**Kick-off memo: large FPV quadcopter**

Inspection and search crews walk the last kilometre to their launch spots. They need a battery quadcopter, flown by live video on ten-inch propellers, that carries small instruments. Please design the airframe, motors and power electronics. We expect to build 300 a year.

**Targets**
- Payload 1.2 kg. Take-off mass with payload under 4 kg, the limit of the crews' licence class.
- Full thrust at least 2.5 times the take-off weight.
- 13 minutes of hover without payload.
- Propellers off, it must go into a backpack pocket 500 mm long and 250 mm wide. For car moves, propellers on, it must go into a crate of 600 × 500 mm.
- It is made ready in the field by hand. Only the propellers may need a spanner.
- The pilot's view is free of blades over 70° ahead. Camera tilt is set by hand from level to at least 35° up.
- It survives a 5 g landing on one foot with payload, and a 50 N sideways push at any motor.
- It works in dusty open country and lands in damp grass, in air up to 40 °C.

**It must take what the crews already own**
- Six-cell packs, 115 × 52 × 41 mm, 3.7 Ah, 550 g, with XT90 plugs.
- 19 mm cameras with two M2 threads in each side, 6 mm apart.
- 5.8 GHz antennas with SMA plugs.
- Payload cradles with four M3 screws on 76 × 60 mm, under the belly.

**Cost:** aim for a works cost of €1,500, pack and radios included.

**Shop:** we are a small drone builder with machining, sheet-metal, plastics, printing, composites and electronics benches. Outside suppliers cover casting, forging, extrusion, heat treatment, coating and circuit boards.

The designer's answer:

## What the targets ask for

At the 4 kg limit, 2.5 times the weight is 98 N, so each rotor must give 25 N. A 5 g landing at an expected 3.5 kg puts 3.5 × 9.81 × 5 = 170 N on one foot. The pack holds 22.2 V × 3.7 Ah = 82 Wh. With 80% of it used, 13 minutes allows 300 W in hover.

## Getting 254 mm propellers into a 250 mm pocket

| Layout | Result |
|---|---|
| Rigid frame, propellers off | Discs that don't overlap stand at least 254 mm apart. With 44 mm motors that is 298 mm: too wide |
| Plug-in arms | Fits, but needs twelve motor contacts good for 35 A, open to dust |
| Folding arms | Fits, and the leads stay soldered |

The arms fold. The front pair swings 128° aft, the rear pair 36°, and the rear tubes lie between the front motors. The folded craft is 444 × 226 mm without propellers. With propellers on, the rear arms fold first and the blades are turned by hand to lie between each other: about 530 × 432 mm.

The front motors stand 390 mm apart, the rear ones 340 mm. From the camera's tilt axis each front rotor is 195 mm aside and 34 mm ahead, so its disc starts 40° off the nose and 80° is clear. A 340 mm front track would leave 63°.

## A sandwich body

A 3 mm lower plate and a 2 mm deck, 30 mm apart, hold the boards and radios. The pack lies on top, leaving the belly to the payload nuts. The rear fold blocks stand between the plates. The front ones stand on the lower plate, and a strap ties the top of each to the deck, so landing moments pass into both plates.

## Laminate against carbon

Carbon would make plates and tubes several times stiffer. Phenolic laminate costs much less, doesn't screen the antennas and can't short a chafed lead. The cost aim decides for phenolic. Its strength isn't shown for the tube: on a rear arm, the landing bends the 20 × 20 × 1.5 mm section by 170 N × 177 mm = 30 N m where the knuckle ends, which is 47 MPa before the notch of the root screw's hole, 4.5 mm further in. That peak must be worked out against the laminate's strength. Stiffness is the price, as the check shows.

## A fold without play or tools

A clamp screw would need a tool, or a strong hand, at every launch. A sprung pin drops in by itself.

- The knuckle turns on a hardened 5 mm post in two flanged bushes. The lock pin stands 20 mm from the post.
- The lower jaw is a track under the pin's whole arc, with a hole at each end.
- The pin's nose tapers 6° a side, and each hole lies 0.2 mm toward its stop, so the pin wedges the arm against the stop.
- The spring gives 2.5 N locked and 5.4 N lifted.
- A 50 N push at a rear motor puts 50 × 179 / 20 = 450 N on the pin: 27 MPa of shear in its 4.6 mm nose.

## Motors and power

Direct drive needs no gears to keep clean. At 640 rpm/V a motor gives 0.015 N m per ampere.

| Axis | Needs | Has |
|---|---|---|
| Rotor, hover with payload | 8.6 N, about 0.17 N m | 0.3 N m rated |
| Rotor, full throttle | 25 N, about 0.5 N m | 0.5 N m at 35 A |
| Fold | hand force | stops and lock pin |
| Camera tilt | hand force | screw friction, stops at 0 and 40° |

Two 685 bearings carry each shaft. It slides into them by hand, because pressing it in would load the balls. An O-ring in a brass cup preloads the pair. Fourteen magnets sit in a steel ring with a 1.9 mm wall.

Four bridges at 35 A draw 140 A from the rail. The controller cuts this to 85 A after 10 s, within the XT90's rating.

## Feet that also hold the motors

Two sheet cheeks grip each tube's end, carry the motor plate and run down to the floor. In a landing the pair sees 170 N × 53 mm = 9 N m where its 15 mm beam meets the tube: 60 MPa. A bar under the beam clamps the motor plate down, so the beam needs no holes for it.

## Materials and processes at 300 a year

| Pieces | Material | Process | What it asks of the shape |
|---|---|---|---|
| Plates, straps, motor plates | phenolic laminate | routed | flat, rounded corners |
| Arm tubes | phenolic laminate | sawn, drilled | one section for all four |
| Fold blocks, knuckles | aluminium 7075-T6 | milled | cutter radii in channels |
| Motor bases, bell tops | aluminium 7075-T6 | turned, milled | round seats on one axis |
| Posts, lock pins | stainless steel 420 | turned, hardened, ground | plain diameters |
| Motor shafts | alloy steel 42CrMo4 | turned, hardened, ground | plain diameters |
| Flux rings | mild steel S235 | turned | plain ring |
| Foot cheeks | aluminium 5052-H32 | laser-cut, bent | 2 mm inside radius |
| Foot ribs, propellers | PA6-GF30 | moulded | draft of 1° and 0.6° |
| Camera cheeks, antenna bracket | PA12 | printed | free form, few pieces |
| Lead guards | PVC | sawn profile | constant section |

Wound stators, magnets, bearings, bushes, spacers, screws, radios and pack are bought.

## Leads across the fold

Three phase leads, 2.3 mm across, run along each arm: two under guards on top, one inside the tube. They cross the fold in braided sleeves, two through a channel in the block and one through a bore. Their slack bows into the bay. Two 10 AWG leads join the power socket to the speed controller.

## Assembly and service

1. Build and balance each motor, then screw it to its plate.
2. Load the knuckle with bushes, spring and pin, and bond it into the tube. Add guards, foot and motor.
3. Slide on the block, press in the post and bolt the arm to the lower plate.
4. Fit boards, socket, camera and radios, and solder the motor and power leads while the bay is open.
5. Close the deck, fit antennas and pack, and put the propellers on. Plug in the XT90 last: with the pack live, a motor could start under the spanner.

The deck lifts off with the power socket left in place. Changing an arm means unsoldering three leads.

## Check against the brief

The model that follows still lacks four changes: a thriftier propeller, longer feet, stiffer arm tubes and lacquer on the boards. All hold up its release.

| Target | Verdict |
|---|---|
| Payload 1.2 kg on 76 × 60 mm | To be tested on the longer feet: at 5 g each nut carries 15 N. On the present ones the craft lands on the cradle's legs, which load the plate too |
| Under 4 kg | To be weighed: 2.3 + 1.2 = 3.5 kg estimated, before the feet grow and the tubes change |
| Thrust 2.5 times weight | To be tested: 100 / 34.3 = 2.9, for 10 s. At rated torque a rotor gives 25 × 0.3 / 0.5 = 15 N, or 1.7 times the weight in all |
| 13 min hover | Missed by the sum: 4 × 0.112 N m × 597 rad/s = 268 W at the shafts. At a usual 85% efficiency, plus 10 W for the radios, that is 325 W, or 12 min. The propeller must bring the measured draw, with the longer feet and new tubes on, down to 300 W and still give 25 N at full throttle |
| Pocket 500 × 250 mm | Met: 444 × 226 mm |
| Crate 600 × 500 mm | Met: about 530 × 432 mm |
| Ready by hand | Met: four sprung pins |
| View 70°, tilt 35° | Met: 80° and 40° |
| 5 g on one foot | To be tested, also with some sideways drift, which bends longer feet more. Besides the notch in the tube, the worst place is the front strap's single M4 hole: 1.1 kN / (4 × 2 mm) = about 140 MPa if friction carries nothing. Unless the laminate's bearing strength is shown to exceed that, strap and deck need a second bolt |
| 50 N sideways | To be tested: pin 27 MPa, tube 11 MPa, cheeks about 50 MPa, block screws about 42 MPa on the laminate; but the pin's tapered nose bears on the edge of its hole, which may dent and then needs a hard steel bush |
| Dust, damp grass, 40 °C | To be tested: the motors are open, with shielded bearings only. The speed controller lies outside the propellers' wash and may overheat at rated load; work out its losses and a heat sink. The boards need a lacquer against damp, which isn't in the model yet |
| Crews' own parts | Met for pack, plug, camera and SMA holes. Missed for payload cradles: they screw on, but the belly stands 9 mm off the floor, so they need legs of their own. The feet must be long enough for the belly to clear the crews' tallest loaded cradle. That makes the folded craft taller, so ask first how deep pocket and crate are |
| €1,500 | Not costed: parts and shop hours must be added up before release. Laminate, the shared tube section and laser-cut cheeks serve it |

**Weak spots still open**
- **Arm resonance.** With E = 7 GPa and 0.22 kg at the tip, 3EI/L³ gives about 90 Hz in front and 70 Hz behind. Hover turns at 12,000 × √(5.6/25) = 5,700 rpm, or 95 Hz. This is near enough to shake the picture, so the tubes must get stiffer. Aluminium ones of the same section add about 80 g, but put the front arms at about 285 Hz, where the three blades beat in hover; the section must be worked out clear of both.
- The flux ring works at the knee of mild steel. If a motor gives under 0.5 N m at 35 A, the ring needs a thicker wall.
- The motor rail has no fuse. The XT90 is the only hard disconnect. The buyer has still to be asked whether to add a fuse that bears 140 A for 10 s.

design.py (build123d, millimetres) builds the pieces and their assembly, and ends with product, the parts list, where each made piece names the folder of its shop programs. Its other words: bodies: what moves as one, the first standing still; joins: how the copies of a body hold; joints: a tree, each at 0 in the pose drawn; holds_by: the pair that keeps a setting, or hand, or load; stops: copies that meet at the end of a range; springs: their two ends; cables: drawn only; order: each copy with the way it comes from, and how far; show: about six seconds of the product at work; in_place: wound, tied or threaded where it sits; yearly: how many are made in a year; spec: the ratings, loads, sizes and flows of such a product; drives: what moves each axis; tools: tool points with their payload; balances: it walks, flies, swims or balances. Part 1 of 3:

FILE: design.py
"""Ten-inch FPV quadcopter with folding arms. x points to the craft's left, y aft, z up."""
import functools
import math

from build123d import *


UP = (Align.CENTER, Align.CENTER, Align.MIN)
DOWN = (Align.CENTER, Align.CENTER, Align.MAX)
M2_CLEAR, M3_CLEAR, M4_CLEAR, SMA_CLEAR = 2.2, 3.2, 4.2, 6.5
LEAD_IN = 0.3

# Heights of the body
LOWER_Z, LOWER_T, BAY_H, DECK_T = 9, 3, 30, 2
BAY_Z = LOWER_Z + LOWER_T
DECK_Z = BAY_Z + BAY_H
DECK_TOP = DECK_Z + DECK_T
ARM_Z = 26

# Arms: middle of the root block, heading, and reach from there to the rotor (left side)
FRONT_ROOT, FRONT_HEADING, FRONT_REACH = (72, -85), -39, 158
REAR_ROOT, REAR_HEADING, REAR_REACH = (55, 48), 50, 179
TUBE, TUBE_WALL, TUBE_R = 20, 1.5, 1.5
TUBE_START, TUBE_SHORT = 10, 20  # from the pivot, and short of the rotor axis
LEAD_HOLE_D, LEAD_HOLE_AT, LEAD_DIVE = 10, -37, 65
GUARD_W, GUARD_BORE, GUARD_SIDE, GUARD_START, GUARD_SHORT = 3.8, 2.8, 7.4, 34, 56
GUARD_SLIT = 1.8  # it is pressed onto its lead before it is bonded down
TIE_W, TIE_T, TIE_AT = 2.5, 0.8, 25.5
TAPE_AT, TAPE_W, TAPE_T, TAPE_Z, TAPE_LANE = -25, 6, 0.4, 41.2, 2.6

# Fold: x runs out along the arm, z = 0 on the tube's axis
FRONT_FOLD, REAR_FOLD = 128, 36  # as far as the blades of all four propellers go between each other
BLOCK_W, BLOCK_H, BLOCK_BACK, BLOCK_WALL, JAW_GAP = 32, 28, 15, 5.7, 21
PIVOT_SIDE, PIVOT_D, PIVOT_JOURNAL, PIVOT_HEAD, PIVOT_TAPPED = 10, 5, 4.97, 5.02, 7
JAW_R, JAW_T = BLOCK_W / 2 - PIVOT_SIDE, (BLOCK_H - JAW_GAP) / 2
TRACK_R, TRACK_OVERRUN, TRACK_FILLET, TRACK_CORNER = 24, 14, 5.5, 3
TOWER_X, TOWER_SIDE, TOWER_DEEP, TOWER_R = -10, 11, 8.5, 2
LUG_R, LUG_FILLET, KNUCKLE_H = 5.5, 2.6, 20
KNUCKLE_SIDE = PIVOT_SIDE + BLOCK_WALL * math.sin(math.radians(FRONT_FOLD)) + JAW_R * math.cos(math.radians(FRONT_FOLD))  # meets the wall's corner when folded
BUSH_D, BUSH_L, BUSH_FLANGE_D, BUSH_FLANGE_T, BUSH_SEAT_D, END_PLAY = 7, 5, 10, 1, 11.4, 0.1
BUSH_SEAT_Z = (JAW_GAP - END_PLAY) / 2 - BUSH_FLANGE_T
SPIGOT, SPIGOT_L, SPIGOT_EDGE, ROOT_SCREW = 16.6, 25, 1, 30.5
WIRE_BORE, WIRE_BORE_Z, WIRE_SINK, CHANNEL_R = 8, 1, 9.8, 3
LOCK_BORE, LOCK_D, LOCK_L, LOCK_TRAVEL, RELIEF_D, RELIEF_L = 7, 6.97, 7, 4, 6.6, 1
NOSE_D, NOSE_L, NOSE_TAPER, NOSE_DEEP, NOSE_KEY, LOCK_HOLE = 4.6, 4.5, 6, 3, 2, 5  # the nose's diameter at the mouth of its hole
NOSE_Z = -JAW_GAP / 2 - NOSE_DEEP
SPRING_Z = NOSE_Z + NOSE_L + LOCK_L
STEM_BORE, STEM_D, STEM_TOP, STEM_TAPPED = 4, 3.97, 14, 7
SPRING_D, SPRING_WIRE, SPRING_COILS, SPRING_FITTED, SPRING_FREE, SPRING_BORE = 5.5, 0.5, 6, 10, 13.5, 6  # 2.5 N locked, 5.4 N lifted
KNOB_D, KNOB_H, KNOB_RIM, KNOB_WAIST, KNOB_EDGE, KNOB_RECESS_D, KNOB_RECESS = 12, 9, 2.5, 7, 0.4, 4, 2
KNOB_Z = KNUCKLE_H / 2 + 1  # the pin can sink so much further as its hole wears
OIL_HOLE_D, OIL_SINK, OIL_HOLE_ZS = 2, 4, (5, -5)
STRAP_T, STRAP_W, STRAP_END, CAP_END, EAR, POST_X, POST_D = 2, 20, -46, -17.5, 5, -38, 8

# Foot: x runs out from the rotor axis, z = 0 on the floor
CHEEK_T, FOOT_GAP, JOGGLE_AT, JOGGLE_ANGLE, JOGGLE_R = 2, 16, -19.5, 15, 2
BEAM_Z0, BEAM_Z1, BAR_T, BAR_W, CUT_PLAY = 17, 32, 4, 8, 0.4
CHEEK_OUTLINE = [(27.5, 0), (35.5, 0), (39.5, 5), (40, 45), (36, 51), (30.5, 51), (19, BEAM_Z1), (-20, BEAM_Z1), (-25, 38.5), (-54, 38.5), (-54, 31), (-52, 29),
                 (-52, 23), (-54, 21), (-54, 13.5), (-26, 13.5), (-20, BEAM_Z0), (18, BEAM_Z0)]
CHEEK_WINDOWS = [(31, 25, 8.5, 6.5), (33, 36.5, 5, 2.6), (32.5, 12, 5.5, 4.2), (-37, 25.5, 11, 4.2), (-48, 34.5, 5, 2.6), (-48, 17.5, 5, 2.6), (-33, 34.5, 5, 2.6), (-33, 17.5, 5, 2.6)]
TUBE_BOLTS, FOOT_BOLTS = [(-47, ARM_Z), (-27, ARM_Z)], [(33, 44.5), (33, 5.5)]
CROSS_D, CHEEK_HOLE, CHEEK_SINK, CHEEK_EYE, CHEEK_EYE_D = 5, 2.7, 4.8, (34, 18), 2
CROSS_L = TUBE - 0.2  # short of the tube's faces, so that the cheeks clamp the tube
RIB_T, RIB_BOSS_D, RIB_SPINE, RIB_END, RIB_LEVELS, RIB_DRAFT = 2.2, 9, 30.5, 38.5, (14, 21, 31, 36.5), 1
PLATE_T, PLATE_LUG_R, PLATE_TONGUE, PLATE_HOLE, MOTOR_SINK = 4, 4.6, 26, 10, 6.8
CLAMP_SIDE, CLAMP_POST_D, CLAMP_POST_L, CLAMP_EAR_R = 14.5, 5.5, 13, 4
CLAMP_DRAW = 0.4  # the posts end short of the bar, so that its screws, at 0.4 N m, squeeze the cheeks; the bar bends 0.1
BAR_Z = BEAM_Z1 - CLAMP_POST_L - CLAMP_DRAW - BAR_T
MOTOR_Z = BEAM_Z1 + PLATE_T

# Motor 3614, 640 rpm/V: z = 0 on its mounting face
MOTOR_PCD, BASE_FOOT_W, BASE_FOOT_H, BASE_HUB_D = 30, 7, 5, 20
BEARING_BORE, BEARING_D, BEARING_W, BEARING_STEP_D, BEARING_Z = 5, 11, 5, 9.6, (3, 20)  # 685ZZ
STATOR_D, STATOR_H, STATOR_Z, STATOR_BORE, STATOR_SHOULDER_D, SLOTS = 36, 14, 9, 14, 16, 12
MAGNETS, MAGNET_GAP, MAGNET_ARC, TOOTH_W, TOOTH_H = 14, 0.3, 21, 1.5, 2
TOOTH_ANGLE = (MAGNET_ARC - 360 / MAGNETS) / 2
BELL_D, RING_Z, RING_H = 44, 8.5, 16
RING_BORE = 40.2  # leaves the iron that carries the magnets' flux
BELL_RIM_Z, BELL_FLOOR_Z, SEAT_Z, SEAT_D = 27, 26, 30, 15
SPOKES, SPOKE_W, VENT_R0, VENT_R1, VENT_CORNER = 6, 3, 9, 19.2, 1.6
SHAFT_D, SHAFT_Z0, SHAFT_Z1, SHAFT_THREAD_Z, SHAFT_COLLAR_D, SHAFT_SEAT_D, SHAFT_TAPPED = 5, 1.4, 61, 42, 6.2, 6, 7
JOURNAL_D = BEARING_BORE - 0.01  # slides in the 685 bearings' bores: the bell goes on by hand, and the O-ring can preload the pair
PROP_SEAT_D = 4.97  # a push fit in the propeller's hub
CUP_D, CUP_BORE, CUP_DEEP, CUP_FLOOR, CUP_NOSE, CUP_GAP, CUP_HOLE = 9, 7.4, 0.7, 0.5, 0.3, 0.1, 5.1
FLANGE_D, FLANGE_T, SERRATIONS, SERRATION_DEEP = 9, 0.7, 12, 0.3
PRESS, RING_PRESS, CENTRE_HOLE_D = 0.03, 0.08, 2
STATOR_SEAT_D = STATOR_BORE - 0.04  # room for retaining compound
BEARING_SEAT_D = BEARING_D - 0.015  # N7

# Propeller 10 x 5, three blades. Rows: radius, chord, angle, thickness, height and sweep of the chord's middle
BLADES, HUB_D, HUB_H, HUB_BORE, BLADE_EDGE, PROP_DRAFT = 3, 18, 14.5, 5, 0.6, 0.6
HUB_POCKET_D, HUB_POCKET_AT, HUB_POCKET_H = 3, 5.7, 11
BLADE_ROWS = [(5.5, 12, 38, 4, 7, 0), (12, 15.5, 36, 3.8, 7, 0), (20, 23, 32, 3.4, 7, 0), (29, 28.5, 27, 3.1, 7.1, 0), (40, 30.5, 24, 2.8, 7.4, 0), (54, 29.5, 20, 2.5, 8, 0.3),
              (70, 26, 16.5, 2.2, 8.4, 0.4), (86, 21.5, 13.5, 1.9, 8.6, 0.2), (101, 17, 11.5, 1.6, 8.6, -0.3), (114, 13.5, 10, 1.3, 8.5, -0.9), (122, 11, 9.5, 1.1, 8.4, -1.3), (127, 9.5, 9, 1, 8.3, -1.6)]
CUFF_ROWS, CUFF_EDGE, TIP_R = [(5.5, 13, 38, 6.4, 7, 0), (10.8, 15.8, 36.5, 6.2, 7, 0)], 2.6, 5
BLADE_ANGLES = (88, 72, 14, 34)

# Nose, antennas and battery
CAMERA_AT, CAMERA_W, CAMERA_TILT, CAMERA_TILT_MOST, CAMERA_STOP_R, CAMERA_CHEEK_T = (0, -150, 27.5), 19, 20, 40, 6, 3
CAMERA_CHEEK_OUTLINE = [(-138, 14), (-160, 16.5), (-166, 23), (-166, 28.5), (-149, 40), (-138, 40)]
SLEEVE_D, SLEEVE_BORE, SPACER_D, FRICTION_T = 8.6, 6.3, 6, 0.3
DIPOLE_AT, DIPOLE_SWEEP, DIPOLE_L = (17, -154), 22, 42
ROD_AT, ROD_H = (-8, -133), 73
STALK_AT, STALK_WALL, STALK_RISE, STALK_L, ELBOW_R = (22.5, -113, 33), 2.5, 21, 177, 5
JACK_L, COLLAR_H, COUPLING_L, COUPLING_DEEP = 13, 4.5, 6, 4.5  # SMA: 6 mm of barrel or more stand free, and the plug seats on its end
PEG_D, PEG_HOLE, PEG_Y = 2.3, 2.5, -107
TIE_HOLES = [(-8, -120), (-2.5, -123)]
BATTERY, BATTERY_Y, PAD, PAD_R, PAD_T = (52, 115, 41), -0.5, (44, 106), 4, 1.5
BATTERY_Z = DECK_TOP + PAD_T
BAND_W, BAND_T, BAND_Y, BAND_HEM, BAND_RIBS = 25, 1.5, -18, 2.5, 24
SOCKET_AT, SOCKET, SOCKET_LUGS, PLUG, PLUG_PINS = (12, 71), (23, 12.5), 31, (21, 10), 11  # XT90
SOCKET_FLANGE, SOCKET_HEAD_ROOM = 4, 6.5
PAYLOAD_NUTS = [(i * 38, j * 30) for i in (1, -1) for j in (1, -1)]  # four M3 for a payload's plate
PAYLOAD_SHANK = M4_CLEAR + 0.08
FOOT_H, FRONT_FOOT = 8, (27.5, -114)

# Inside the bay
STACK_AT, STACK_PITCH, STACK_HOLE, BOARD_T = (0, -8), 30.5, 4, 1.6
ESC, ESC_Z, FC, FC_Z, BOARD_R = (68, 62), 17, (40, 40), 27.8, 3
PHASE_PAD_X, PHASE_PAD_YS, POWER_PAD_XS, POWER_PAD_Y = 31.3, (13, 19.5, 26), (12.5, 2.5), 26
CAPACITOR_PITCH, CAPACITOR_PAD_Y, RADIO_PLUG_X = 5, 28.5, 7
GROMMET_H, NUT_H, STACK_SPACER_H = 6.8, 2.4, 4
VTX_AT, VTX, VTX_PITCH, RX_AT, RX = (0, -97), 33, 25.5, (0, -126), (19, 11, 4)
CAPACITOR_AT, CAPACITOR_D, CAPACITOR_L = (-14, 46), 16, 25
PHASE_D, BRAID_D, POWER_D, PHASE_HOLE, POWER_HOLE = 2.3, 2.9, 5.5, 2.2, 3.8  # thin-walled 16 AWG, the sleeve on it, and 10 AWG


def station(root, heading, side):
    """An arm's frame on the floor under its root block; side is 1 for the left and -1 for the right."""
    return Location((side * root[0], root[1], 0), heading if side > 0 else 180 - heading)


def spot(frame, x, y, z=0):
    return tuple((frame * Pos(x, y, z)).position)


def plan(frame, x, y):
    return spot(frame, x, y)[:2]


def both(points):
    """Each point and its twin on the right."""
    return [(side * x, y) for x, y in points for side in (1, -1)]


def square(at, pitch):
    return [(at[0] + i * pitch / 2, at[1] + j * pitch / 2) for i in (1, -1) for j in (1, -1)]


ARMS, SIDES = ("front left", "front right", "rear left", "rear right"), (1, -1, 1, -1)
REACHES = (FRONT_REACH, FRONT_REACH, REAR_REACH, REAR_REACH)
ROOTS = [station(root, heading, side) for root, heading in ((FRONT_ROOT, FRONT_HEADING), (REAR_ROOT, REAR_HEADING)) for side in (1, -1)]
TIPS = [root * Pos(reach, 0, 0) for root, reach in zip(ROOTS, REACHES)]
MOTORS = [tip * Pos(0, 0, MOTOR_Z) for tip in TIPS]
FRONT, REAR = ROOTS[0], ROOTS[2]
TOWERS = [(TOWER_X, TOWER_SIDE), (TOWER_X, -TOWER_SIDE)]
REAR_PIVOT, POST = plan(REAR, 0, PIVOT_SIDE), plan(FRONT, POST_X, 0)
NOSE_SPACER, SIDE_SPACER, NECK_SPACER, WAIST_SPACER = (17, -141), (21, -123), (24, -74), (47.5, 21)
TAIL_SPACER = plan(REAR * Pos(0, PIVOT_SIDE) * Rot(0, 0, REAR_FOLD), 52.5, SPACER_D / 2)  # the folded rear arm stops on it
TAIL_BOLT = (11, TAIL_SPACER[1])
DECK_SPACERS, BRACKET_SPACERS = both([NOSE_SPACER, SIDE_SPACER, NECK_SPACER]), both([WAIST_SPACER, TAIL_SPACER])
SOCKET_SCREWS = [(SOCKET_AT[0] + i * SOCKET_LUGS / 2, SOCKET_AT[1]) for i in (1, -1)]
MOTOR_BOLTS = square((0, 0), MOTOR_PCD / math.sqrt(2))
RING_EAR = plan(REAR, 16, -11.5)
BELLY_FEET = both([plan(REAR, -1, -PIVOT_SIDE), FRONT_FOOT])


def rounded_outline(points, radius):
    """A closed outline with all its corners rounded."""
    with BuildSketch(mode=Mode.PRIVATE) as outline:
        Polygon(*points, align=None)
        fillet(outline.vertices(), radius)
    face = outline.sketch.face()
    return face if face.normal_at().Z > 0 else -face


def symmetric(half):
    return half + [(-x, y) for x, y in reversed(half)]


def holes(points, d):
    with BuildSketch(mode=Mode.PRIVATE) as circles:
        with Locations(*points):
            Circle(d / 2)
    return circles.sketch


def turned(profile):
    """A solid of revolution about z from (radius, z) points."""
    with BuildPart(mode=Mode.PRIVATE) as part:
        with BuildSketch(Plane.XZ):
            Polygon(*profile, align=None)
        revolve(axis=Axis.Z)
    return part.part


# ---------------------------------------------------------------- laminate plates

def make_deck():
    half = [(22, -147), (22, -137), (27, -130), (27, -82), plan(FRONT, -28, -11), plan(FRONT, -28, 11), (44, -38), (44, 4), (53, 16), (53, 60), (55, 88), (52.5, 96), (54, 102), (54, 113),
            (41, 113), (41, 97), (17, 97), (17, 113)]
    with BuildPart() as deck:
        with BuildSketch():
            add(rounded_outline(symmetric(half), 3))
            add(holes(DECK_SPACERS + BRACKET_SPACERS + both([TAIL_BOLT, REAR_PIVOT, plan(REAR, *TOWERS[0])]), M3_CLEAR), mode=Mode.SUBTRACT)
            add(holes(both([POST]), M4_CLEAR), mode=Mode.SUBTRACT)
            add(holes(TIE_HOLES, M2_CLEAR), mode=Mode.SUBTRACT)
            add(holes([ROD_AT], SMA_CLEAR), mode=Mode.SUBTRACT)  # SMA bulkhead
            with Locations(*both([(BATTERY[0] / 2 + 1, BAND_Y)])):
                SlotOverall(BAND_W + 4.5, 3.4, rotation=90, mode=Mode.SUBTRACT)  # battery strap
            with Locations(SOCKET_AT):
                RectangleRounded(SOCKET[0] + 0.4, SOCKET[1] + 0.4, 1.7, mode=Mode.SUBTRACT)
                SlotCenterToCenter(SOCKET_LUGS, SOCKET_HEAD_ROOM, mode=Mode.SUBTRACT)  # the deck lifts off the socket and its screws
            with Locations(*both([(49, 38), (49.5, 80)])):
                SlotOverall(16, 3.4, rotation=90, mode=Mode.SUBTRACT)
            with Locations((0, 12), (0, 36), (0, -42)):
                RectangleRounded(28, 14, 4, mode=Mode.SUBTRACT)  # lightening under the pad
        extrude(amount=DECK_T)
    return deck.part


def make_lower_plate():
    edge = BLOCK_W / 2
    half = [(11, -156), (13, -159.5), (22, -159.5), (22, -137), (27, -130), (33, -118), (36, -92), plan(FRONT, -BLOCK_BACK, -edge), plan(FRONT, JAW_R, -edge),
            plan(FRONT, JAW_R, edge), plan(FRONT, -BLOCK_BACK, edge), plan(FRONT, -42, 13), (45, -38), (45, 6), plan(REAR, -BLOCK_BACK - 4, -edge), plan(REAR, 8, -edge),
            plan(REAR, 21, -edge), plan(REAR, 21, -6), plan(REAR, JAW_R, 2), (52, 64), (54, 113), (41, 113), (29, 101)]
    with BuildPart() as plate:
        with BuildSketch():
            add(rounded_outline(symmetric(half), 3))
            towers = [plan(root, *tower) for root in ROOTS for tower in TOWERS]
            pivots, locks = ([plan(root, 0, y) for root in (FRONT, REAR)] for y in (PIVOT_SIDE, -PIVOT_SIDE))
            add(holes(DECK_SPACERS + BRACKET_SPACERS + SOCKET_SCREWS + towers + square(STACK_AT, STACK_PITCH) + both([DIPOLE_AT, *pivots]), M3_CLEAR), mode=Mode.SUBTRACT)
            add(holes(both([POST, RING_EAR, *locks]) + PAYLOAD_NUTS, M4_CLEAR), mode=Mode.SUBTRACT)
            add(holes([(STALK_AT[0] - STALK_WALL / 2, PEG_Y)], PEG_HOLE), mode=Mode.SUBTRACT)
            add(holes(square(VTX_AT, VTX_PITCH), M2_CLEAR), mode=Mode.SUBTRACT)
            for at, size in [((0, -139), (20, 8)), (VTX_AT, (16, 16)), ((0, -56), (26, 24)), (STACK_AT, (20, 20)), ((0, 87), (36, 16))]:
                with Locations(at):
                    RectangleRounded(*size, 3.5, mode=Mode.SUBTRACT)  # cable way, cooling and lightening
            with Locations(*[(CAPACITOR_AT[0] + i * (CAPACITOR_D / 2 + TIE_T / 2), CAPACITOR_AT[1]) for i in (1, -1)]):
                Circle(M3_CLEAR / 2, mode=Mode.SUBTRACT)  # the capacitor's tie
        extrude(amount=LOWER_T)
    return plate.part


def make_tail_bracket():
    half = [(35, 101), (43.5, 92), (43.5, 64), (29, 62), (29, 54), (43.5, 51), (43.5, 15), (50, 15), (53, 20), (53, 60), (55, 88), (52.5, 96), (55, 102), (55, 114), (41, 114), (38, 112),
            (19, 112), (16, 114)]
    with BuildPart() as bracket:
        with BuildSketch():
            add(rounded_outline(symmetric(half), 2))
            add(holes(BRACKET_SPACERS + both([TAIL_BOLT, REAR_PIVOT]), M3_CLEAR), mode=Mode.SUBTRACT)
            with Locations(*both([(49, 38), (49.5, 80)])):
                SlotOverall(16, 3.4, rotation=90, mode=Mode.SUBTRACT)
            with Locations(*both([(27.5, 106.5)])):
                SlotOverall(20, 4.5, mode=Mode.SUBTRACT)
        extrude(amount=DECK_T)
    return bracket.part


def block_cover(back):
    """The outline over a block's towers, with an ear over its pivot; back runs from the pivot's side to the lock's. The right-hand ones are the same, turned over."""
    edge, front = PIVOT_SIDE + EAR, -KNOB_D / 2 - 0.5
    with BuildSketch(mode=Mode.PRIVATE) as outline:
        add(rounded_outline([(front, -edge), (front, PIVOT_SIDE - EAR), (EAR, PIVOT_SIDE - EAR), (EAR, edge), *back], 2.5))
        add(holes(TOWERS + [(0, PIVOT_SIDE)], M3_CLEAR), mode=Mode.SUBTRACT)
    return outline.sketch


def make_root_strap():
    """Ties the top of a front root block to the deck."""
    half = [(-BLOCK_BACK, PIVOT_SIDE + EAR), (-20, STRAP_W / 2), (STRAP_END, STRAP_W / 2)]
    with BuildPart() as strap:
        with BuildSketch():
            add(block_cover(half + [(x, -y) for x, y in reversed(half)]))
            add(holes([(POST_X, 0)], M4_CLEAR), mode=Mode.SUBTRACT)
        extrude(amount=STRAP_T)
    return strap.part


def make_root_cap():
    """Lies between a rear block and the deck."""
    with BuildPart() as cap:
        extrude(block_cover([(CAP_END, side * (PIVOT_SIDE + EAR)) for side in (1, -1)]), amount=STRAP_T)
    return cap.part


def make_motor_plate():
    with BuildPart() as plate:
        with BuildSketch() as outline:
            with Locations(*MOTOR_BOLTS):
                Circle(PLATE_LUG_R)
            with Locations((0, CLAMP_SIDE), (0, -CLAMP_SIDE)):
                Circle(CLAMP_EAR_R)
            Rectangle(2 * MOTOR_BOLTS[0][0], 2 * CLAMP_SIDE - 2)
            Rectangle(2 * CLAMP_SIDE - 2, 2 * MOTOR_BOLTS[0][1])
            with Locations((PLATE_TONGUE / 2, 0)):
                RectangleRounded(PLATE_TONGUE, FOOT_GAP - CUT_PLAY, 2)  # lies between the cheeks
            fillet([v for v in outline.vertices() if 12 < math.hypot(v.X, v.Y) < 18], 1.7)
            Circle(PLATE_HOLE / 2, mode=Mode.SUBTRACT)
            add(holes([(0, CLAMP_SIDE), (0, -CLAMP_SIDE)], M3_CLEAR), mode=Mode.SUBTRACT)
        extrude(amount=PLATE_T)
        with Locations(Plane((0, 0, 0), z_dir=(0, 0, -1))):
            with Locations(*MOTOR_BOLTS):
                CounterSinkHole(M3_CLEAR / 2, MOTOR_SINK / 2, counter_sink_angle=90)  # four M3 on a 30 mm circle
    return plate.part


def make_clamp_bar():
    with BuildPart() as bar:
        with BuildSketch():
            SlotCenterToCenter(2 * CLAMP_SIDE, BAR_W, rotation=90)
            add(holes([(0, CLAMP_SIDE), (0, -CLAMP_SIDE)], M3_CLEAR), mode=Mode.SUBTRACT)
        extrude(amount=BAR_T)
    return bar.part


# ---------------------------------------------------------------- folds

def lead_in(at, way, d):
    """The chamfer at the mouth of a hole that runs from at along way."""
    return Plane(at, z_dir=way) * Solid.make_cone(d / 2 + LEAD_IN, d / 2, LEAD_IN)


def round_pivot(radius, turn):
    """A point so far from the pivot, and turned so far from the open lock's line."""
    return radius * math.sin(math.radians(turn)), PIVOT_SIDE - radius * math.cos(math.radians(turn))


def lock_holes(fold):
    """Open and folded. Each lies off the pin toward its stop."""
    lead = math.degrees((LOCK_HOLE - NOSE_D) / 2 / (2 * PIVOT_SIDE))
    return [round_pivot(2 * PIVOT_SIDE, turn) for turn in (-lead, fold + lead)]


def track_arc(fold):
    return math.degrees(math.acos(TRACK_R / (PIVOT_SIDE + BLOCK_W / 2))), fold + TRACK_OVERRUN


def block_outline(fold):
    """The lower jaw is a track under the lock pin's whole arc: the pin rides on it and drops in by itself."""
    edge, (start, end) = BLOCK_W / 2, track_arc(fold)
    with BuildSketch(mode=Mode.PRIVATE) as outline:
        with BuildLine():
            Polyline(round_pivot(TRACK_R, end), (JAW_R, edge), (-BLOCK_BACK, edge), (-BLOCK_BACK, -edge), (0, -edge), round_pivot(TRACK_R, start))
            RadiusArc(round_pivot(TRACK_R, start), round_pivot(TRACK_R, end), -TRACK_R)
        make_face()
        for at, radius in ((round_pivot(TRACK_R, end), TRACK_CORNER), ((JAW_R, edge), TRACK_FILLET), ((0, -edge), TRACK_FILLET)):
            fillet(outline.vertices().sort_by_distance(at)[0], radius)
        fillet(outline.vertices().group_by(Axis.X)[0], TOWER_R)
    return outline.sketch


def wall_outline():
    with BuildSketch(mode=Mode.PRIVATE) as outline:
        with Locations((-BLOCK_BACK, 0)):
            Rectangle(BLOCK_BACK - BLOCK_WALL, BLOCK_W, align=(Align.MIN, Align.CENTER))
        fillet(outline.vertices().group_by(Axis.X)[0], TOWER_R)
    return outline.sketch


def tower_outlines():
    """The lock's tower, and the pivot's with the upper jaw. Two phase leads lie in the channel between them, and wind round the jaw as the arm folds."""
    channel = PIVOT_SIDE - JAW_R
    with BuildSketch(mode=Mode.PRIVATE) as towers:
        add(wall_outline())
        with Locations((0, PIVOT_SIDE)):
            Rectangle(BLOCK_WALL, 2 * JAW_R, align=(Align.MAX, Align.CENTER))
            Circle(JAW_R)
        Rectangle(2 * BLOCK_W, 2 * channel, mode=Mode.SUBTRACT)
        fillet(towers.vertices().filter_by(lambda v: abs(abs(v.Y) - channel) < 0.01 and (v.Y < 0 or v.X < -BLOCK_WALL - 1)), CHANNEL_R)
    return towers.sketch


@functools.cache
def fold_block(fold):
    top, (start, end) = BLOCK_H / 2, track_arc(fold)
    with BuildPart() as block:
        extrude(Pos(0, 0, -top) * block_outline(fold), amount=JAW_T, dir=(0, 0, 1))
        with BuildSketch(Plane((0, PIVOT_SIDE, 0), x_dir=Vector(0, -1).rotate(Axis.Z, start), z_dir=Vector(-1, 0).rotate(Axis.Z, start))):
            with Locations((TRACK_R, -JAW_GAP / 2)):
                RegularPolygon(LEAD_IN, 4)  # leads the knuckle in
        revolve(axis=Axis((0, PIVOT_SIDE, 0), (0, 0, 1)), revolution_arc=end - start, mode=Mode.SUBTRACT)
        extrude(wall_outline(), amount=KNUCKLE_H / 2)
        extrude(wall_outline(), amount=-top)
        extrude(Pos(0, 0, KNUCKLE_H / 2) * tower_outlines(), amount=top - KNUCKLE_H / 2, dir=(0, 0, 1))
        with Locations((-BLOCK_WALL, 0, 0)):
            Box(BLOCK_W, 2 * BLOCK_W, JAW_GAP, align=(Align.MIN, Align.CENTER, Align.CENTER), mode=Mode.SUBTRACT)
        with Locations(Location((JAW_R, 0, JAW_GAP / 2), (0, 45, 0))):
            Box(LEAD_IN * 2, BLOCK_W, LEAD_IN * 2, mode=Mode.SUBTRACT)
        with Locations(*[Plane((x, 0, WIRE_BORE_Z), z_dir=(way, 0, 0)) for x, way in ((-BLOCK_WALL, 1), (-BLOCK_BACK, -1))]):
            CounterSinkHole(WIRE_BORE / 2, WIRE_SINK / 2, BLOCK_BACK, 90)  # the middle phase lead
        with Locations((0, PIVOT_SIDE, 0)):
            Cylinder(PIVOT_D / 2, BLOCK_H, mode=Mode.SUBTRACT)
        add(lead_in((0, PIVOT_SIDE, top), (0, 0, -1), PIVOT_D), mode=Mode.SUBTRACT)
        with Locations(*lock_holes(fold)):
            Cylinder(LOCK_HOLE / 2, top, align=DOWN, mode=Mode.SUBTRACT)
        with Locations(*[(x, y, z * (top - TOWER_DEEP / 2)) for x, y in TOWERS for z in (1, -1)]):
            Cylinder(1.5, TOWER_DEEP, mode=Mode.SUBTRACT)
    return block.part


def make_root_block_left():
    return fold_block(FRONT_FOLD)


def make_root_block_right():
    with BuildPart() as block:
        add(mirror(fold_block(FRONT_FOLD), Plane.XZ, mode=Mode.PRIVATE))
    return block.part


def make_rear_block_left():
    return fold_block(REAR_FOLD)


def make_rear_block_right():
    with BuildPart() as block:
        add(mirror(fold_block(REAR_FOLD), Plane.XZ, mode=Mode.PRIVATE))
    return block.part


def knuckle_outline():
    notch = PIVOT_SIDE - LUG_R
    with BuildSketch(mode=Mode.PRIVATE) as outline:
        with Locations((0, PIVOT_SIDE), (0, -PIVOT_SIDE)):
            Circle(LUG_R)
        with Locations((0, -TUBE / 2)):
            Rectangle(TUBE_START, TUBE / 2 + KNUCKLE_SIDE, align=Align.MIN)
        fillet(outline.vertices().filter_by(lambda v: LUG_R - 1 < v.X < LUG_R + 1), LUG_FILLET)
        with Locations((0, -PIVOT_SIDE)):
            Rectangle(BLOCK_WALL, 2 * LUG_R, align=(Align.MAX, Align.CENTER))  # stops on the block's wall when open
        fillet(outline.vertices().group_by(Axis.X)[0], 2)
        RectangleRounded(2 * LUG_FILLET + 0.02, 2 * notch, LUG_FILLET, mode=Mode.SUBTRACT)  # the middle phase lead's room; it winds round the pivot's lug
    return outline.sketch


@functools.cache
def make_knuckle_left():
    top = KNUCKLE_H / 2
    with BuildPart() as knuckle:
        extrude(knuckle_outline(), amount=top, both=True)
        with BuildSketch(Plane.YZ.offset(TUBE_START)):
            RectangleRounded(SPIGOT, SPIGOT, SPIGOT_EDGE)  # 0.2 of epoxy a side in the tube
        extrude(amount=SPIGOT_L)
        chamfer(knuckle.faces().sort_by(Axis.X)[-1].edges(), LEAD_IN)
        with Locations(Plane((TUBE_START + SPIGOT_L, 0, WIRE_BORE_Z), z_dir=(1, 0, 0))):
            CounterSinkHole(WIRE_BORE / 2, WIRE_SINK / 2, TUBE_START + SPIGOT_L, 90)
        with Locations((0, PIVOT_SIDE, 0)):
            Cylinder(BUSH_D / 2, KNUCKLE_H, mode=Mode.SUBTRACT)
        with Locations((0, PIVOT_SIDE, BUSH_SEAT_Z + 1), (0, PIVOT_SIDE, -BUSH_SEAT_Z - 1)):
            Cylinder(BUSH_SEAT_D / 2, 2, mode=Mode.SUBTRACT)
        add([lead_in((0, PIVOT_SIDE, z * BUSH_SEAT_Z), (0, 0, -z), BUSH_D) for z in (1, -1)], mode=Mode.SUBTRACT)
        for d, end in ((LOCK_BORE, SPRING_Z + LOCK_TRAVEL), (SPRING_BORE, SPRING_Z + SPRING_FITTED), (STEM_BORE, top)):
            with Locations((0, -PIVOT_SIDE, -top)):
                Cylinder(d / 2, end + top, align=UP, mode=Mode.SUBTRACT)  # lock pin, spring, stem
        add(lead_in((0, -PIVOT_SIDE, -top), (0, 0, 1), LOCK_BORE), mode=Mode.SUBTRACT)
        with Locations(*[Plane((0, -PIVOT_SIDE - LUG_R, z), z_dir=(0, -1, 0)) for z in OIL_HOLE_ZS]):
            CounterSinkHole(OIL_HOLE_D / 2, OIL_SINK / 2, LUG_R, 90)  # the lock is oiled here
        with Locations((ROOT_SCREW, 0, 0)):
            Cylinder(1.5, top, align=DOWN, mode=Mode.SUBTRACT)
    return knuckle.part


def make_knuckle_right():
    with BuildPart() as knuckle:
        add(mirror(make_knuckle_left(), Plane.XZ, mode=Mode.PRIVATE))
    return knuckle.part


def post_profile():
    """From the foot up: the journal, and the head that is pressed into the upper jaw."""
    journal, head, neck = PIVOT_JOURNAL / 2, PIVOT_HEAD / 2, BLOCK_H - JAW_T
    return [(journal - LEAD_IN, 0), (journal, LEAD_IN), (journal, neck), (head, neck + LEAD_IN), (head, BLOCK_H)]


def make_pivot_post():
    """As long as the block is high: its two screws clamp the plates to it, and put no load on the jaws."""
    with BuildPart() as post:
        add(turned([(0, 0), *post_profile(), (0, BLOCK_H)]))
        with Locations((0, 0, PIVOT_TAPPED / 2), (0, 0, BLOCK_H - PIVOT_TAPPED / 2)):
            Cylinder(1.5, PIVOT_TAPPED, mode=Mode.SUBTRACT)
    return post.part


def pin_profile():
    """From the tip up: the nose, too slim a taper to be pushed out; the body; a relief that passes the reamer's run-out; the stem."""
    slope, shoulder, stem = math.tan(math.radians(NOSE_TAPER)), NOSE_Z + NOSE_L, STEM_D / 2
    nose = lambda z: (NOSE_D / 2 + (z + JAW_GAP / 2) * slope, z)
    return [(nose(NOSE_Z)[0] - LEAD_IN, NOSE_Z), nose(NOSE_Z + LEAD_IN), nose(shoulder), (LOCK_D / 2, shoulder), (LOCK_D / 2, SPRING_Z - RELIEF_L), (RELIEF_D / 2, SPRING_Z - RELIEF_L + LEAD_IN),
            (RELIEF_D / 2, SPRING_Z), (stem, SPRING_Z), (stem, STEM_TOP - LEAD_IN), (stem - LEAD_IN, STEM_TOP)]


def make_lock_pin():
    with BuildPart() as pin:
        add(turned([(0, NOSE_Z), *pin_profile(), (0, STEM_TOP)]))
        with Locations((0, 0, STEM_TOP)):
            Cylinder(1, STEM_TAPPED, align=DOWN, mode=Mode.SUBTRACT)
        add(hexagon(NOSE_KEY, NOSE_Z, NOSE_Z + NOSE_KEY), mode=Mode.SUBTRACT)  # a key holds it while the knob's screw is tightened
    return pin.part


def knob_profile():
    """From the foot up: the waist, and the rim that the fingers lift."""
    r, under = KNOB_D / 2, KNOB_H - KNOB_RIM
    return [(KNOB_WAIST / 2, 0), (KNOB_WAIST / 2, under), (r - KNOB_EDGE, under), (r, under + KNOB_EDGE), (r, KNOB_H - KNOB_EDGE), (r - KNOB_EDGE, KNOB_H)]


def make_lock_knob():
    with BuildPart() as knob:
        add(turned([(0, 0), *knob_profile(), (0, KNOB_H)]))
        Cylinder(STEM_BORE / 2, STEM_TOP - KNOB_Z, align=UP, mode=Mode.SUBTRACT)  # screwed tight onto the stem's end
        with Locations((0, 0, KNOB_H)):
            CounterBoreHole(M2_CLEAR / 2, KNOB_RECESS_D / 2, KNOB_RECESS)
    return knob.part


def make_lock_spring():
    return sleeve(SPRING_D, SPRING_D - 2 * SPRING_WIRE, SPRING_FITTED)


# ---------------------------------------------------------------- arms and feet

def tube_length(reach):
    return reach - TUBE_START - TUBE_SHORT


def arm_tube(reach):
    """x = 0 at the pivot."""
    with BuildPart() as tube:
        with BuildSketch(Plane.YZ.offset(TUBE_START)):
            RectangleRounded(TUBE, TUBE, TUBE_R)
            Rectangle(TUBE - 2 * TUBE_WALL, TUBE - 2 * TUBE_WALL, mode=Mode.SUBTRACT)
        extrude(amount=tube_length(reach))
        with Locations((ROOT_SCREW, 0, 0)):
            Cylinder(M3_CLEAR / 2, TUBE, align=DOWN, mode=Mode.SUBTRACT)
        with Locations(*[Location((reach + x, 0, 0), (90, 0, 0)) for x, _ in TUBE_BOLTS]):
            Cylinder(CROSS_D / 2 + 0.025, TUBE, mode=Mode.SUBTRACT)
        with Locations((reach + LEAD_HOLE_AT, 0, 0)):
            Cylinder(LEAD_HOLE_D / 2, TUBE, align=UP, mode=Mode.SUBTRACT)  # the middle phase lead goes inside
    return tube.part


def make_front_tube():
    return arm_tube(FRONT_REACH)


def make_rear_tube():
    return arm_tube(REAR_REACH)


def guard_section():
    with BuildSketch(mode=Mode.PRIVATE) as section:
        Circle(GUARD_W / 2)
        Rectangle(GUARD_W, GUARD_W / 2, align=(Align.CENTER, Align.MAX))
        Circle(GUARD_BORE / 2, mode=Mode.SUBTRACT)
        Rectangle(GUARD_SLIT, GUARD_W, align=(Align.CENTER, Align.MAX), mode=Mode.SUBTRACT)
    return section.sketch


def wire_guard(reach):
    with BuildPart() as guard:
        with BuildSketch(Plane.YZ):
            add(guard_section())
        extrude(amount=reach - GUARD_START - GUARD_SHORT)
    return guard.part


def make_front_guard():
    return wire_guard(FRONT_REACH)


def make_rear_guard():
    return wire_guard(REAR_REACH)


def joggle():
    """The straight between the cheek's two bends, and the length that the whole joggle takes along the arm."""
    a, bends = math.radians(JOGGLE_ANGLE), 2 * JOGGLE_R + CHEEK_T
    straight = ((TUBE - FOOT_GAP) / 2 - bends * (1 - math.cos(a))) / math.sin(a)
    return straight, bends * math.sin(a) + straight * math.cos(a)


def cheek_outline():
    with BuildSketch(mode=Mode.PRIVATE) as outline:
        add(rounded_outline(CHEEK_OUTLINE, 1))
        with Locations((0, BAR_Z)):
            Rectangle(BAR_W + CUT_PLAY, 2 * BAR_T, mode=Mode.SUBTRACT)  # locates the clamp bar
        for x, z, w, h in CHEEK_WINDOWS:
            with Locations((x, z)):
                RectangleRounded(w, h, min(h / 2 - 0.1, 2), mode=Mode.SUBTRACT)
    return outline.sketch


@functools.cache
def make_foot_cheek_left():
    straight, _ = joggle()
    with BuildPart() as cheek:
        with BuildSketch():
            with BuildLine():
                sleeve_side = Line((-60, (TUBE + CHEEK_T) / 2), (JOGGLE_AT, (TUBE + CHEEK_T) / 2))
                bend_in = JernArc(sleeve_side @ 1, sleeve_side % 1, JOGGLE_R + CHEEK_T / 2, -JOGGLE_ANGLE)
                slope = PolarLine(bend_in @ 1, straight, -JOGGLE_ANGLE)
                bend_out = JernArc(slope @ 1, slope % 1, JOGGLE_R + CHEEK_T / 2, JOGGLE_ANGLE)
                PolarLine(bend_out @ 1, 60, 0)
                offset(amount=CHEEK_T / 2)
            make_face()
        extrude(amount=60)
        with BuildSketch(Plane.XZ):
            add(cheek_outline())
        extrude(amount=-TUBE, mode=Mode.INTERSECT)
        for bolts, inner in ((TUBE_BOLTS, TUBE / 2), (FOOT_BOLTS, FOOT_GAP / 2)):
            with Locations(*[Plane((x, inner + CHEEK_T, z), z_dir=(0, 1, 0)) for x, z in bolts]):
                CounterSinkHole(CHEEK_HOLE / 2, CHEEK_SINK / 2, CHEEK_T, 90)
        with Locations(Plane((CHEEK_EYE[0], FOOT_GAP / 2 + CHEEK_T, CHEEK_EYE[1]), z_dir=(0, 1, 0))):
            Hole(CHEEK_EYE_D / 2, CHEEK_T)
    return cheek.part


def make_foot_cheek_right():
    with BuildPart() as cheek:
        add(mirror(make_foot_cheek_left(), Plane.XZ, mode=Mode.PRIVATE))
    return cheek.part


def make_foot_rib():
    """The ladder between the cheeks; it parts in the arm's middle plane."""
    half, lean = FOOT_GAP / 2, FOOT_GAP / 2 * math.tan(math.radians(RIB_DRAFT))
    (_, top), (_, bottom) = FOOT_BOLTS
    webs = [(RIB_SPINE, (top + bottom) / 2, RIB_T, top - bottom - 3)] + [((RIB_SPINE + RIB_END) / 2, z, RIB_END - RIB_SPINE, RIB_T) for z in RIB_LEVELS]
    with BuildPart() as rib:
        for x, z, w, h in webs:
            with BuildSketch(Plane.XZ):
                with Locations((x, z)):
                    Rectangle(w, h)
            extrude(amount=half, taper=RIB_DRAFT)
        with Locations(*[Plane((x, 0, z), z_dir=(0, -1, 0)) for x, z in FOOT_BOLTS]):
            Cone(RIB_BOSS_D / 2, RIB_BOSS_D / 2 - lean, half, align=UP)
            Cone(CROSS_D / 2 + 0.05, CROSS_D / 2 + 0.05 + lean, half, align=UP, mode=Mode.SUBTRACT)
        mirror(about=Plane.XZ)
    return rib.part


# ---------------------------------------------------------------- motors

def base_outline():
    with BuildSketch(mode=Mode.PRIVATE) as outline:
        Circle(BASE_HUB_D / 2)
        for angle in (45, -45):
            SlotCenterToCenter(MOTOR_PCD, BASE_FOOT_W, rotation=angle)
        fillet(outline.vertices().filter_by(lambda v: math.hypot(v.X, v.Y) < BASE_HUB_D / 2 + 0.1), 1.6)
    return outline.sketch


def make_motor_base():
    top = BEARING_Z[1] + BEARING_W
    with BuildPart() as base:
        extrude(base_outline(), amount=BASE_FOOT_H)
        Cylinder(STATOR_SHOULDER_D / 2, STATOR_Z, align=UP)
        Cylinder(STATOR_SEAT_D / 2, top, align=UP)
        chamfer(base.edges().group_by(Axis.Z)[-1], LEAD_IN)
        Cylinder(BEARING_STEP_D / 2, top, align=UP, mode=Mode.SUBTRACT)
        Cylinder(BEARING_SEAT_D / 2, BEARING_Z[0] + BEARING_W, align=UP, mode=Mode.SUBTRACT)
        with Locations((0, 0, BEARING_Z[1])):
            Cylinder(BEARING_SEAT_D / 2, BEARING_W, align=UP, mode=Mode.SUBTRACT)
        add([lead_in((0, 0, 0), (0, 0, 1), BEARING_SEAT_D), lead_in((0, 0, top), (0, 0, -1), BEARING_SEAT_D)], mode=Mode.SUBTRACT)
        with Locations(*MOTOR_BOLTS):
            Cylinder(1.5, BASE_FOOT_H, align=UP, mode=Mode.SUBTRACT)
    return base.part


def bell_vents():
    with BuildSketch(mode=Mode.PRIVATE) as vents:
        Circle(VENT_R1)
        Circle(VENT_R0, mode=Mode.SUBTRACT)
        for k in range(SPOKES // 2):
            Rectangle(BELL_D, SPOKE_W, rotation=k * 360 / SPOKES, mode=Mode.SUBTRACT)
        fillet(vents.vertices(), VENT_CORNER)
    return vents.sketch


def bell_profile():
    """The bell top's outside, from the propeller's seat round to the end of its spigot."""
    spigot, ring_top, end = (RING_BORE + RING_PRESS) / 2, RING_Z + RING_H, STATOR_Z + STATOR_H - TOOTH_H
    return [(SEAT_D / 2, SEAT_Z), (SEAT_D / 2 + 0.5, SEAT_Z - 0.5), (BELL_D / 2 - 0.6, BELL_RIM_Z + 0.2), (BELL_D / 2, BELL_RIM_Z - 0.4), (BELL_D / 2, ring_top), (spigot, ring_top), (spigot, end)]


def make_bell_top():
    end = STATOR_Z + STATOR_H
    with BuildPart() as bell:
        add(turned([(0, SEAT_Z), *bell_profile(), (0, end - TOOTH_H)]))
        Cylinder(VENT_R1, BELL_FLOOR_Z, align=UP, mode=Mode.SUBTRACT)
        with BuildSketch():
            Circle(BELL_D / 2)
            with PolarLocations(VENT_R1, MAGNETS, TOOTH_ANGLE):
                Rectangle(4, TOOTH_W, mode=Mode.SUBTRACT)  # the teeth that space the magnets
        extrude(amount=end, mode=Mode.SUBTRACT)
        Cylinder(SHAFT_SEAT_D / 2, SEAT_Z, align=UP, mode=Mode.SUBTRACT)
        add(lead_in((0, 0, BELL_FLOOR_Z), (0, 0, 1), SHAFT_SEAT_D), mode=Mode.SUBTRACT)
        extrude(bell_vents(), amount=SEAT_Z, mode=Mode.SUBTRACT)
        with PolarLocations(SEAT_D / 2, SERRATIONS):
            with Locations(Location((-1.5, 0, SEAT_Z), (45, 0, 0))):
                Box(SEAT_D / 2, SERRATION_DEEP * math.sqrt(2), SERRATION_DEEP * math.sqrt(2), mode=Mode.SUBTRACT)  # they bite into the propeller's hub
    return bell.part


def make_flux_ring():
    with BuildPart() as ring:
        with Locations((0, 0, RING_Z)):
            Cylinder(BELL_D / 2, RING_H, align=UP)
            Cylinder(RING_BORE / 2, RING_H, align=UP, mode=Mode.SUBTRACT)
        add(lead_in((0, 0, RING_Z + RING_H), (0, 0, -1), RING_BORE), mode=Mode.SUBTRACT)
    return ring.part


def shaft_profile():
    """From the threaded tip down: thread, seats for the propeller and the bell top, the flange that takes the nut's pull, collar, journal."""
    r, seat, collar, journal, under = SHAFT_D / 2, (SHAFT_SEAT_D + PRESS) / 2, SHAFT_COLLAR_D / 2, JOURNAL_D / 2, BEARING_Z[1] + BEARING_W
    return [(r - 0.5, SHAFT_Z1), (r, SHAFT_Z1 - 0.5), (r, SHAFT_THREAD_Z), (PROP_SEAT_D / 2, SHAFT_THREAD_Z - LEAD_IN), (PROP_SEAT_D / 2, SEAT_Z - 0.2),
            (seat - LEAD_IN, SEAT_Z - 0.2), (seat, SEAT_Z - 0.2 - LEAD_IN), (seat, BELL_FLOOR_Z), (FLANGE_D / 2, BELL_FLOOR_Z),
            (FLANGE_D / 2, BELL_FLOOR_Z - FLANGE_T), (collar, BELL_FLOOR_Z - FLANGE_T), (collar, under), (journal, under), (journal, SHAFT_Z0 + LEAD_IN), (journal - LEAD_IN, SHAFT_Z0)]


def make_motor_shaft():
    with BuildPart() as shaft:
        add(turned([(0, SHAFT_Z1 - 0.85 * CENTRE_HOLE_D), (CENTRE_HOLE_D / 2, SHAFT_Z1), *shaft_profile(), (0, SHAFT_Z0)]))
        with Locations((0, 0, SHAFT_Z0)):
            Cylinder(1.5, SHAFT_TAPPED, align=UP, mode=Mode.SUBTRACT)
    return shaft.part


def make_preload_cup():
    """Holds the O-ring, and passes its push to the bearing's inner ring alone; under full lift the washer meets its rim."""
    with BuildPart() as cup:
        Cylinder(CUP_D / 2, CUP_DEEP + CUP_FLOOR, align=UP)
        Cylinder(SHAFT_COLLAR_D / 2, CUP_DEEP + CUP_FLOOR + CUP_NOSE, align=UP)
        Cylinder(CUP_BORE / 2, CUP_DEEP, align=UP, mode=Mode.SUBTRACT)
        Hole(CUP_HOLE / 2)
    return cup.part

def stator_laminations():
    with BuildSketch(mode=Mode.PRIVATE) as lamination:
        Circle(STATOR_D / 2)
        Circle(STATOR_D / 2 - 1.2, mode=Mode.SUBTRACT)
        with PolarLocations(STATOR_D / 2, SLOTS, 180 / SLOTS):
            Rectangle(4, 2, mode=Mode.SUBTRACT)
        with PolarLocations(STATOR_D / 4 + 3.5, SLOTS):
            Rectangle(9.5, 3)
        Circle(STATOR_BORE / 2 + 2)
        Circle(STATOR_BORE / 2, mode=Mode.SUBTRACT)
    return lamination.sketch


def make_stator_core():
    with BuildPart() as core:
        with BuildSketch(Plane.XY.offset(STATOR_Z)):
            add(stator_laminations())
        extrude(amount=STATOR_H)
    return core.part


def make_stator_winding():
    with BuildPart(mode=Mode.PRIVATE) as coil:
        for r, width, overhang in ((9.4, 4.4, 1.2), (16.2, 7.4, 2.3)):
            with BuildSketch(Plane.YZ.offset(r)):
                with Locations((0, STATOR_Z + STATOR_H / 2)):
                    RectangleRounded(width, STATOR_H + 2 * overhang, overhang + 0.3)
        loft()
        with Locations((12, 0, STATOR_Z)):
            Box(12, 3, STATOR_H, align=UP, mode=Mode.SUBTRACT)
    with BuildPart() as winding:
        with PolarLocations(0, SLOTS):
            add(coil.part)
        with Locations((0, 0, STATOR_Z - 2.8)):
            add(sleeve(29, 25, 1.6))  # the crossovers between the coils
    return winding.part


def make_magnet():
    with BuildPart() as magnet:
        with BuildSketch(Plane.XZ):
            with Locations((STATOR_D / 2 + MAGNET_GAP, STATOR_Z)):
                Rectangle((RING_BORE - STATOR_D) / 2 - MAGNET_GAP - 0.03, STATOR_H, align=Align.MIN)
        revolve(axis=Axis.Z, revolution_arc=MAGNET_ARC)
    return magnet.part


def blade_line(row, t):
    """The point of a section's camber line at t, from 0 at the trailing edge to 1 at the leading edge."""
    radius, chord, angle, _, height, sweep = row
    along = (t - 0.5) * chord
    return Vector(radius, sweep + along * math.cos(math.radians(angle)), height + along * math.sin(math.radians(angle)) + 0.12 * chord * t * (1 - t))


def blade_section(row, edge=BLADE_EDGE):
    steps = (0, 0.15, 0.35, 0.55, 0.72, 0.87, 0.96, 1)
    swell = [Vector(0, 0, edge / 2 + (row[3] - edge) / 2 * 2.2 * t * (1 - t ** 2) ** 0.62) for t in steps]
    upper, lower = ([blade_line(row, t) + way * s for t, s in zip(steps, swell)] for way in (1, -1))
    return Wire([Edge.make_spline(upper, parameters=steps), Edge.make_line(upper[-1], lower[-1]), Edge.make_spline(lower, parameters=steps), Edge.make_line(lower[0], upper[0])])


def make_blade():
    radius, chord, angle, _, _, sweep = BLADE_ROWS[-1]
    with BuildPart(mode=Mode.PRIVATE) as blade:
        add(Solid.make_loft([blade_section(row) for row in BLADE_ROWS]))
        with BuildSketch():
            with Locations((radius - TIP_R, sweep)):
                Rectangle(2 * TIP_R, 3 * chord, align=(Align.MIN, Align.CENTER))
                Ellipse(TIP_R - 0.1, chord * 0.62, mode=Mode.SUBTRACT)  # the rounded tip
        extrude(amount=HUB_H, mode=Mode.SUBTRACT)
        add(Solid.make_loft([blade_section(row, CUFF_EDGE) for row in CUFF_ROWS]))  # the cuff at its root
    return blade.part


@functools.cache
def make_propeller_anticlockwise():
    slope = math.tan(math.radians(PROP_DRAFT))
    blade = make_blade()
    with BuildPart() as propeller:
        Cone(HUB_D / 2, HUB_D / 2 - HUB_H * slope, HUB_H, align=UP)
        chamfer(propeller.edges().group_by(Axis.Z)[-1], 0.6)
        with PolarLocations(0, BLADES):
            add(blade)
        Cylinder(HUB_BORE / 2, HUB_H, align=UP, mode=Mode.SUBTRACT)  # reamed for the M5 shaft
        with PolarLocations(HUB_POCKET_AT, 2 * BLADES, 30):
            Cone(HUB_POCKET_D / 2, HUB_POCKET_D / 2 - HUB_POCKET_H * slope, HUB_POCKET_H, align=UP, mode=Mode.SUBTRACT)
    return propeller.part


def make_propeller_clockwise():
    with BuildPart() as propeller:
        add(mirror(make_propeller_anticlockwise(), Plane.XZ, mode=Mode.PRIVATE))
    return propeller.part


# ---------------------------------------------------------------- nose, pad and boards

@functools.cache
def make_camera_cheek_left():
    _, y, z = CAMERA_AT
    short = math.degrees((M2_CLEAR - 2) / 2 / CAMERA_STOP_R)
    with BuildPart() as cheek:
        with Locations((*NOSE_SPACER, BAY_Z)):
            Cylinder(SLEEVE_D / 2, BAY_H, align=UP)
        with BuildSketch(Plane.YZ.offset(CAMERA_W / 2)):
            add(rounded_outline(CAMERA_CHEEK_OUTLINE, 3))
            with Locations((y, z)):
                Circle(M2_CLEAR / 2, mode=Mode.SUBTRACT)
            SlotArc(Edge.make_circle(CAMERA_STOP_R, Plane((y, z, 0)), 270 - CAMERA_TILT_MOST + short, 270 - short), M2_CLEAR, mode=Mode.SUBTRACT)  # the tilt's two stops
            with Locations((y - 11, z - 2)):
                Circle(1.1, mode=Mode.SUBTRACT)
        extrude(amount=CAMERA_CHEEK_T)
        with Locations((CAMERA_W / 2 + 4, NOSE_SPACER[1], z)):
            Box(6, 4, 22)
        with Locations((*NOSE_SPACER, BAY_Z)):
            Cylinder(SLEEVE_BORE / 2, BAY_H, align=UP, mode=Mode.SUBTRACT)
    return cheek.part


def make_camera_cheek_right():
    with BuildPart() as cheek:
        add(mirror(make_camera_cheek_left(), Plane.YZ, mode=Mode.PRIVATE))
    return cheek.part


def make_antenna_bracket():
    x, y, z = STALK_AT
    with BuildPart() as bracket:
        with Locations((*SIDE_SPACER, BAY_Z)):
            Cylinder(SLEEVE_D / 2, BAY_H, align=UP)
        with BuildSketch(Plane.YZ.offset(x)):
            with Locations((SIDE_SPACER[1], BAY_Z)):
                Rectangle(y + 7.5 - SIDE_SPACER[1], BAY_H, align=Align.MIN)
            with Locations((y, z)):
                Circle(SMA_CLEAR / 2, mode=Mode.SUBTRACT)  # SMA bulkhead
        extrude(amount=-STALK_WALL)
        with Locations((x - STALK_WALL / 2, PEG_Y, BAY_Z)):
            Cylinder(PEG_D / 2, LOWER_T - 0.5, align=DOWN)  # clocks it in the lower plate
        with Locations((*SIDE_SPACER, BAY_Z)):
            Cylinder(SLEEVE_BORE / 2, BAY_H, align=UP, mode=Mode.SUBTRACT)
    return bracket.part


def make_battery_pad():
    with BuildPart() as pad:
        with BuildSketch():
            RectangleRounded(*PAD, PAD_R)
        extrude(amount=PAD_T)
    return pad.part


def stack_board(size):
    with BuildPart() as board:
        with BuildSketch():
            RectangleRounded(*size, BOARD_R)
            add(holes(square((0, 0), STACK_PITCH), STACK_HOLE), mode=Mode.SUBTRACT)  # 30.5 mm stack pattern
        extrude(amount=BOARD_T)
    return board.part


def make_speed_controller():
    with BuildPart() as board:
        add(stack_board(ESC))
        with BuildSketch():
            add(holes(both([(PHASE_PAD_X, end * y) for y in PHASE_PAD_YS for end in (1, -1)]), PHASE_HOLE))
            add(holes([(x, POWER_PAD_Y) for x in POWER_PAD_XS], POWER_HOLE))
        extrude(amount=BOARD_T, mode=Mode.SUBTRACT)
    return board.part


def make_flight_controller():
    return stack_board(FC)


# ---------------------------------------------------------------- bought parts

def sleeve(outside, bore, length):
    with BuildPart(mode=Mode.PRIVATE) as part:
        Cylinder(outside / 2, length, align=UP)
        Cylinder(bore / 2, length, align=UP, mode=Mode.SUBTRACT)
    return part.part


def hexagon(flats, z0, z1):
    with BuildPart(mode=Mode.PRIVATE) as part:
        with BuildSketch(Plane.XY.offset(z0)):
            RegularPolygon(flats / 2, 6, major_radius=False)
        extrude(amount=z1 - z0)
    return part.part


def screw(head, d, length, key):
    """head: (radius, z) from the top down to the shank."""
    top = head[0][1]
    with BuildPart() as part:
        add(turned([(0, top), *head, (d / 2, -length + 0.12 * d), (0.38 * d, -length), (0, -length)]))
        add(hexagon(key, top - 0.55 * key, top), mode=Mode.SUBTRACT)
    return part.part


@functools.cache
def button_screw(d, length):
    r, h = 0.95 * d, 0.55 * d
    return screw([(0.45 * r, h), (0.9 * r, 0.42 * h), (r, 0.15 * h), (r, 0), (d / 2, 0)], d, length, {3: 2, 4: 2.5}[d])


@functools.cache
def cap_screw(length):
    return screw([(1.75, 2), (1.9, 1.8), (1.9, 0), (1, 0)], 2, length, 1.5)


def sunk_screw(d, head, length):
    return screw([(head / 2, 0), (d / 2, (d - head) / 2)], d, length, d - 1)


def make_pivot_bush():
    """z = 0 under its flange."""
    bore, seat, end = PIVOT_D / 2, (BUSH_D + PRESS) / 2, BUSH_FLANGE_T - BUSH_L
    with BuildPart() as bush:
        add(turned([(bore, end), (seat - LEAD_IN, end), (seat, end + LEAD_IN), (seat, 0), (BUSH_FLANGE_D / 2, 0), (BUSH_FLANGE_D / 2, BUSH_FLANGE_T), (bore + LEAD_IN, BUSH_FLANGE_T),
                    (bore, BUSH_FLANGE_T - LEAD_IN)]))
    return bush.part


def make_payload_nut():
    with BuildPart() as press_nut:
        Cylinder(3.15, 1.5, align=UP)
        Cylinder(PAYLOAD_SHANK / 2, 1.5, align=DOWN)  # its teeth broach the laminate
        Hole(1.5)
    return press_nut.part


@functools.cache
def nut(d, flats, height, lock=0):
    with BuildPart() as part:
        add(hexagon(flats, 0, height))
        if lock:
            add(turned([(0, height), (0.47 * flats, height), (0.4 * flats, height + lock), (0, height + lock)]))
        Cylinder(d / 2, height + lock, align=UP, mode=Mode.SUBTRACT)
    return part.part


def make_o_ring():
    with BuildPart() as ring:
        Torus(SHAFT_D / 2 + 0.5, 0.5)
    return ring.part


def make_grommet():
    with BuildPart() as grommet:
        flange = (GROMMET_H - BOARD_T) / 2
        add(turned([(1.5, 0), (3, 0), (3, flange), (STACK_HOLE / 2, flange), (STACK_HOLE / 2, flange + BOARD_T), (3, flange + BOARD_T), (3, GROMMET_H), (1.5, GROMMET_H)]))
    return grommet.part


def make_lead_grommet():
    """z = 0 on the tube's outer face."""
    with BuildPart() as grommet:
        with Locations((0, 0, 1), (0, 0, -TUBE_WALL - 1)):
            Cylinder(7, 2)
        fillet(grommet.edges(), 0.8)
        Cylinder(LEAD_HOLE_D / 2, TUBE_WALL, align=DOWN)
        Cylinder(3.5, 8, mode=Mode.SUBTRACT)
        fillet(grommet.edges().filter_by(GeomType.CIRCLE).filter_by(lambda e: e.radius < 4), 0.4)
    return grommet.part


def make_belly_foot():
    with BuildPart() as foot:
        Cone(4.2, 5, FOOT_H, align=DOWN)
    return foot.part


def cable_tie(inside, head_at):
    """A band along x round the sketch inside, which lies in the y-z plane."""
    with BuildPart() as tie:
        with BuildSketch(Plane.YZ):
            add(inside)
            offset(amount=TIE_T)
            add(inside, mode=Mode.SUBTRACT)
        extrude(amount=TIE_W / 2, both=True)
        with Locations((0, *head_at)):
            Box(4.4, 4.4, 2.6, align=UP)
    return tie.part


def make_arm_tie():
    top = TUBE / 2 + GUARD_W - 0.4
    with BuildSketch() as inside:
        RectangleRounded(TUBE, TUBE, TUBE_R)
        add(rounded_outline([(-TUBE / 2, 0), (TUBE / 2, 0), (TUBE / 2, TUBE / 2), (6.5, top), (-6.5, top), (-TUBE / 2, TUBE / 2)], 1.2))
    return cable_tie(inside.sketch, (0, top + 0.2))


def make_lead_tape():
    """Binds the three phase leads side by side."""
    with BuildPart() as tape:
        with BuildSketch(Plane.YZ):
            SlotCenterToCenter(2 * TAPE_LANE, PHASE_D + 2 * TAPE_T)
            SlotCenterToCenter(2 * TAPE_LANE, PHASE_D, mode=Mode.SUBTRACT)
        extrude(amount=TAPE_W / 2, both=True)
    return tape.part
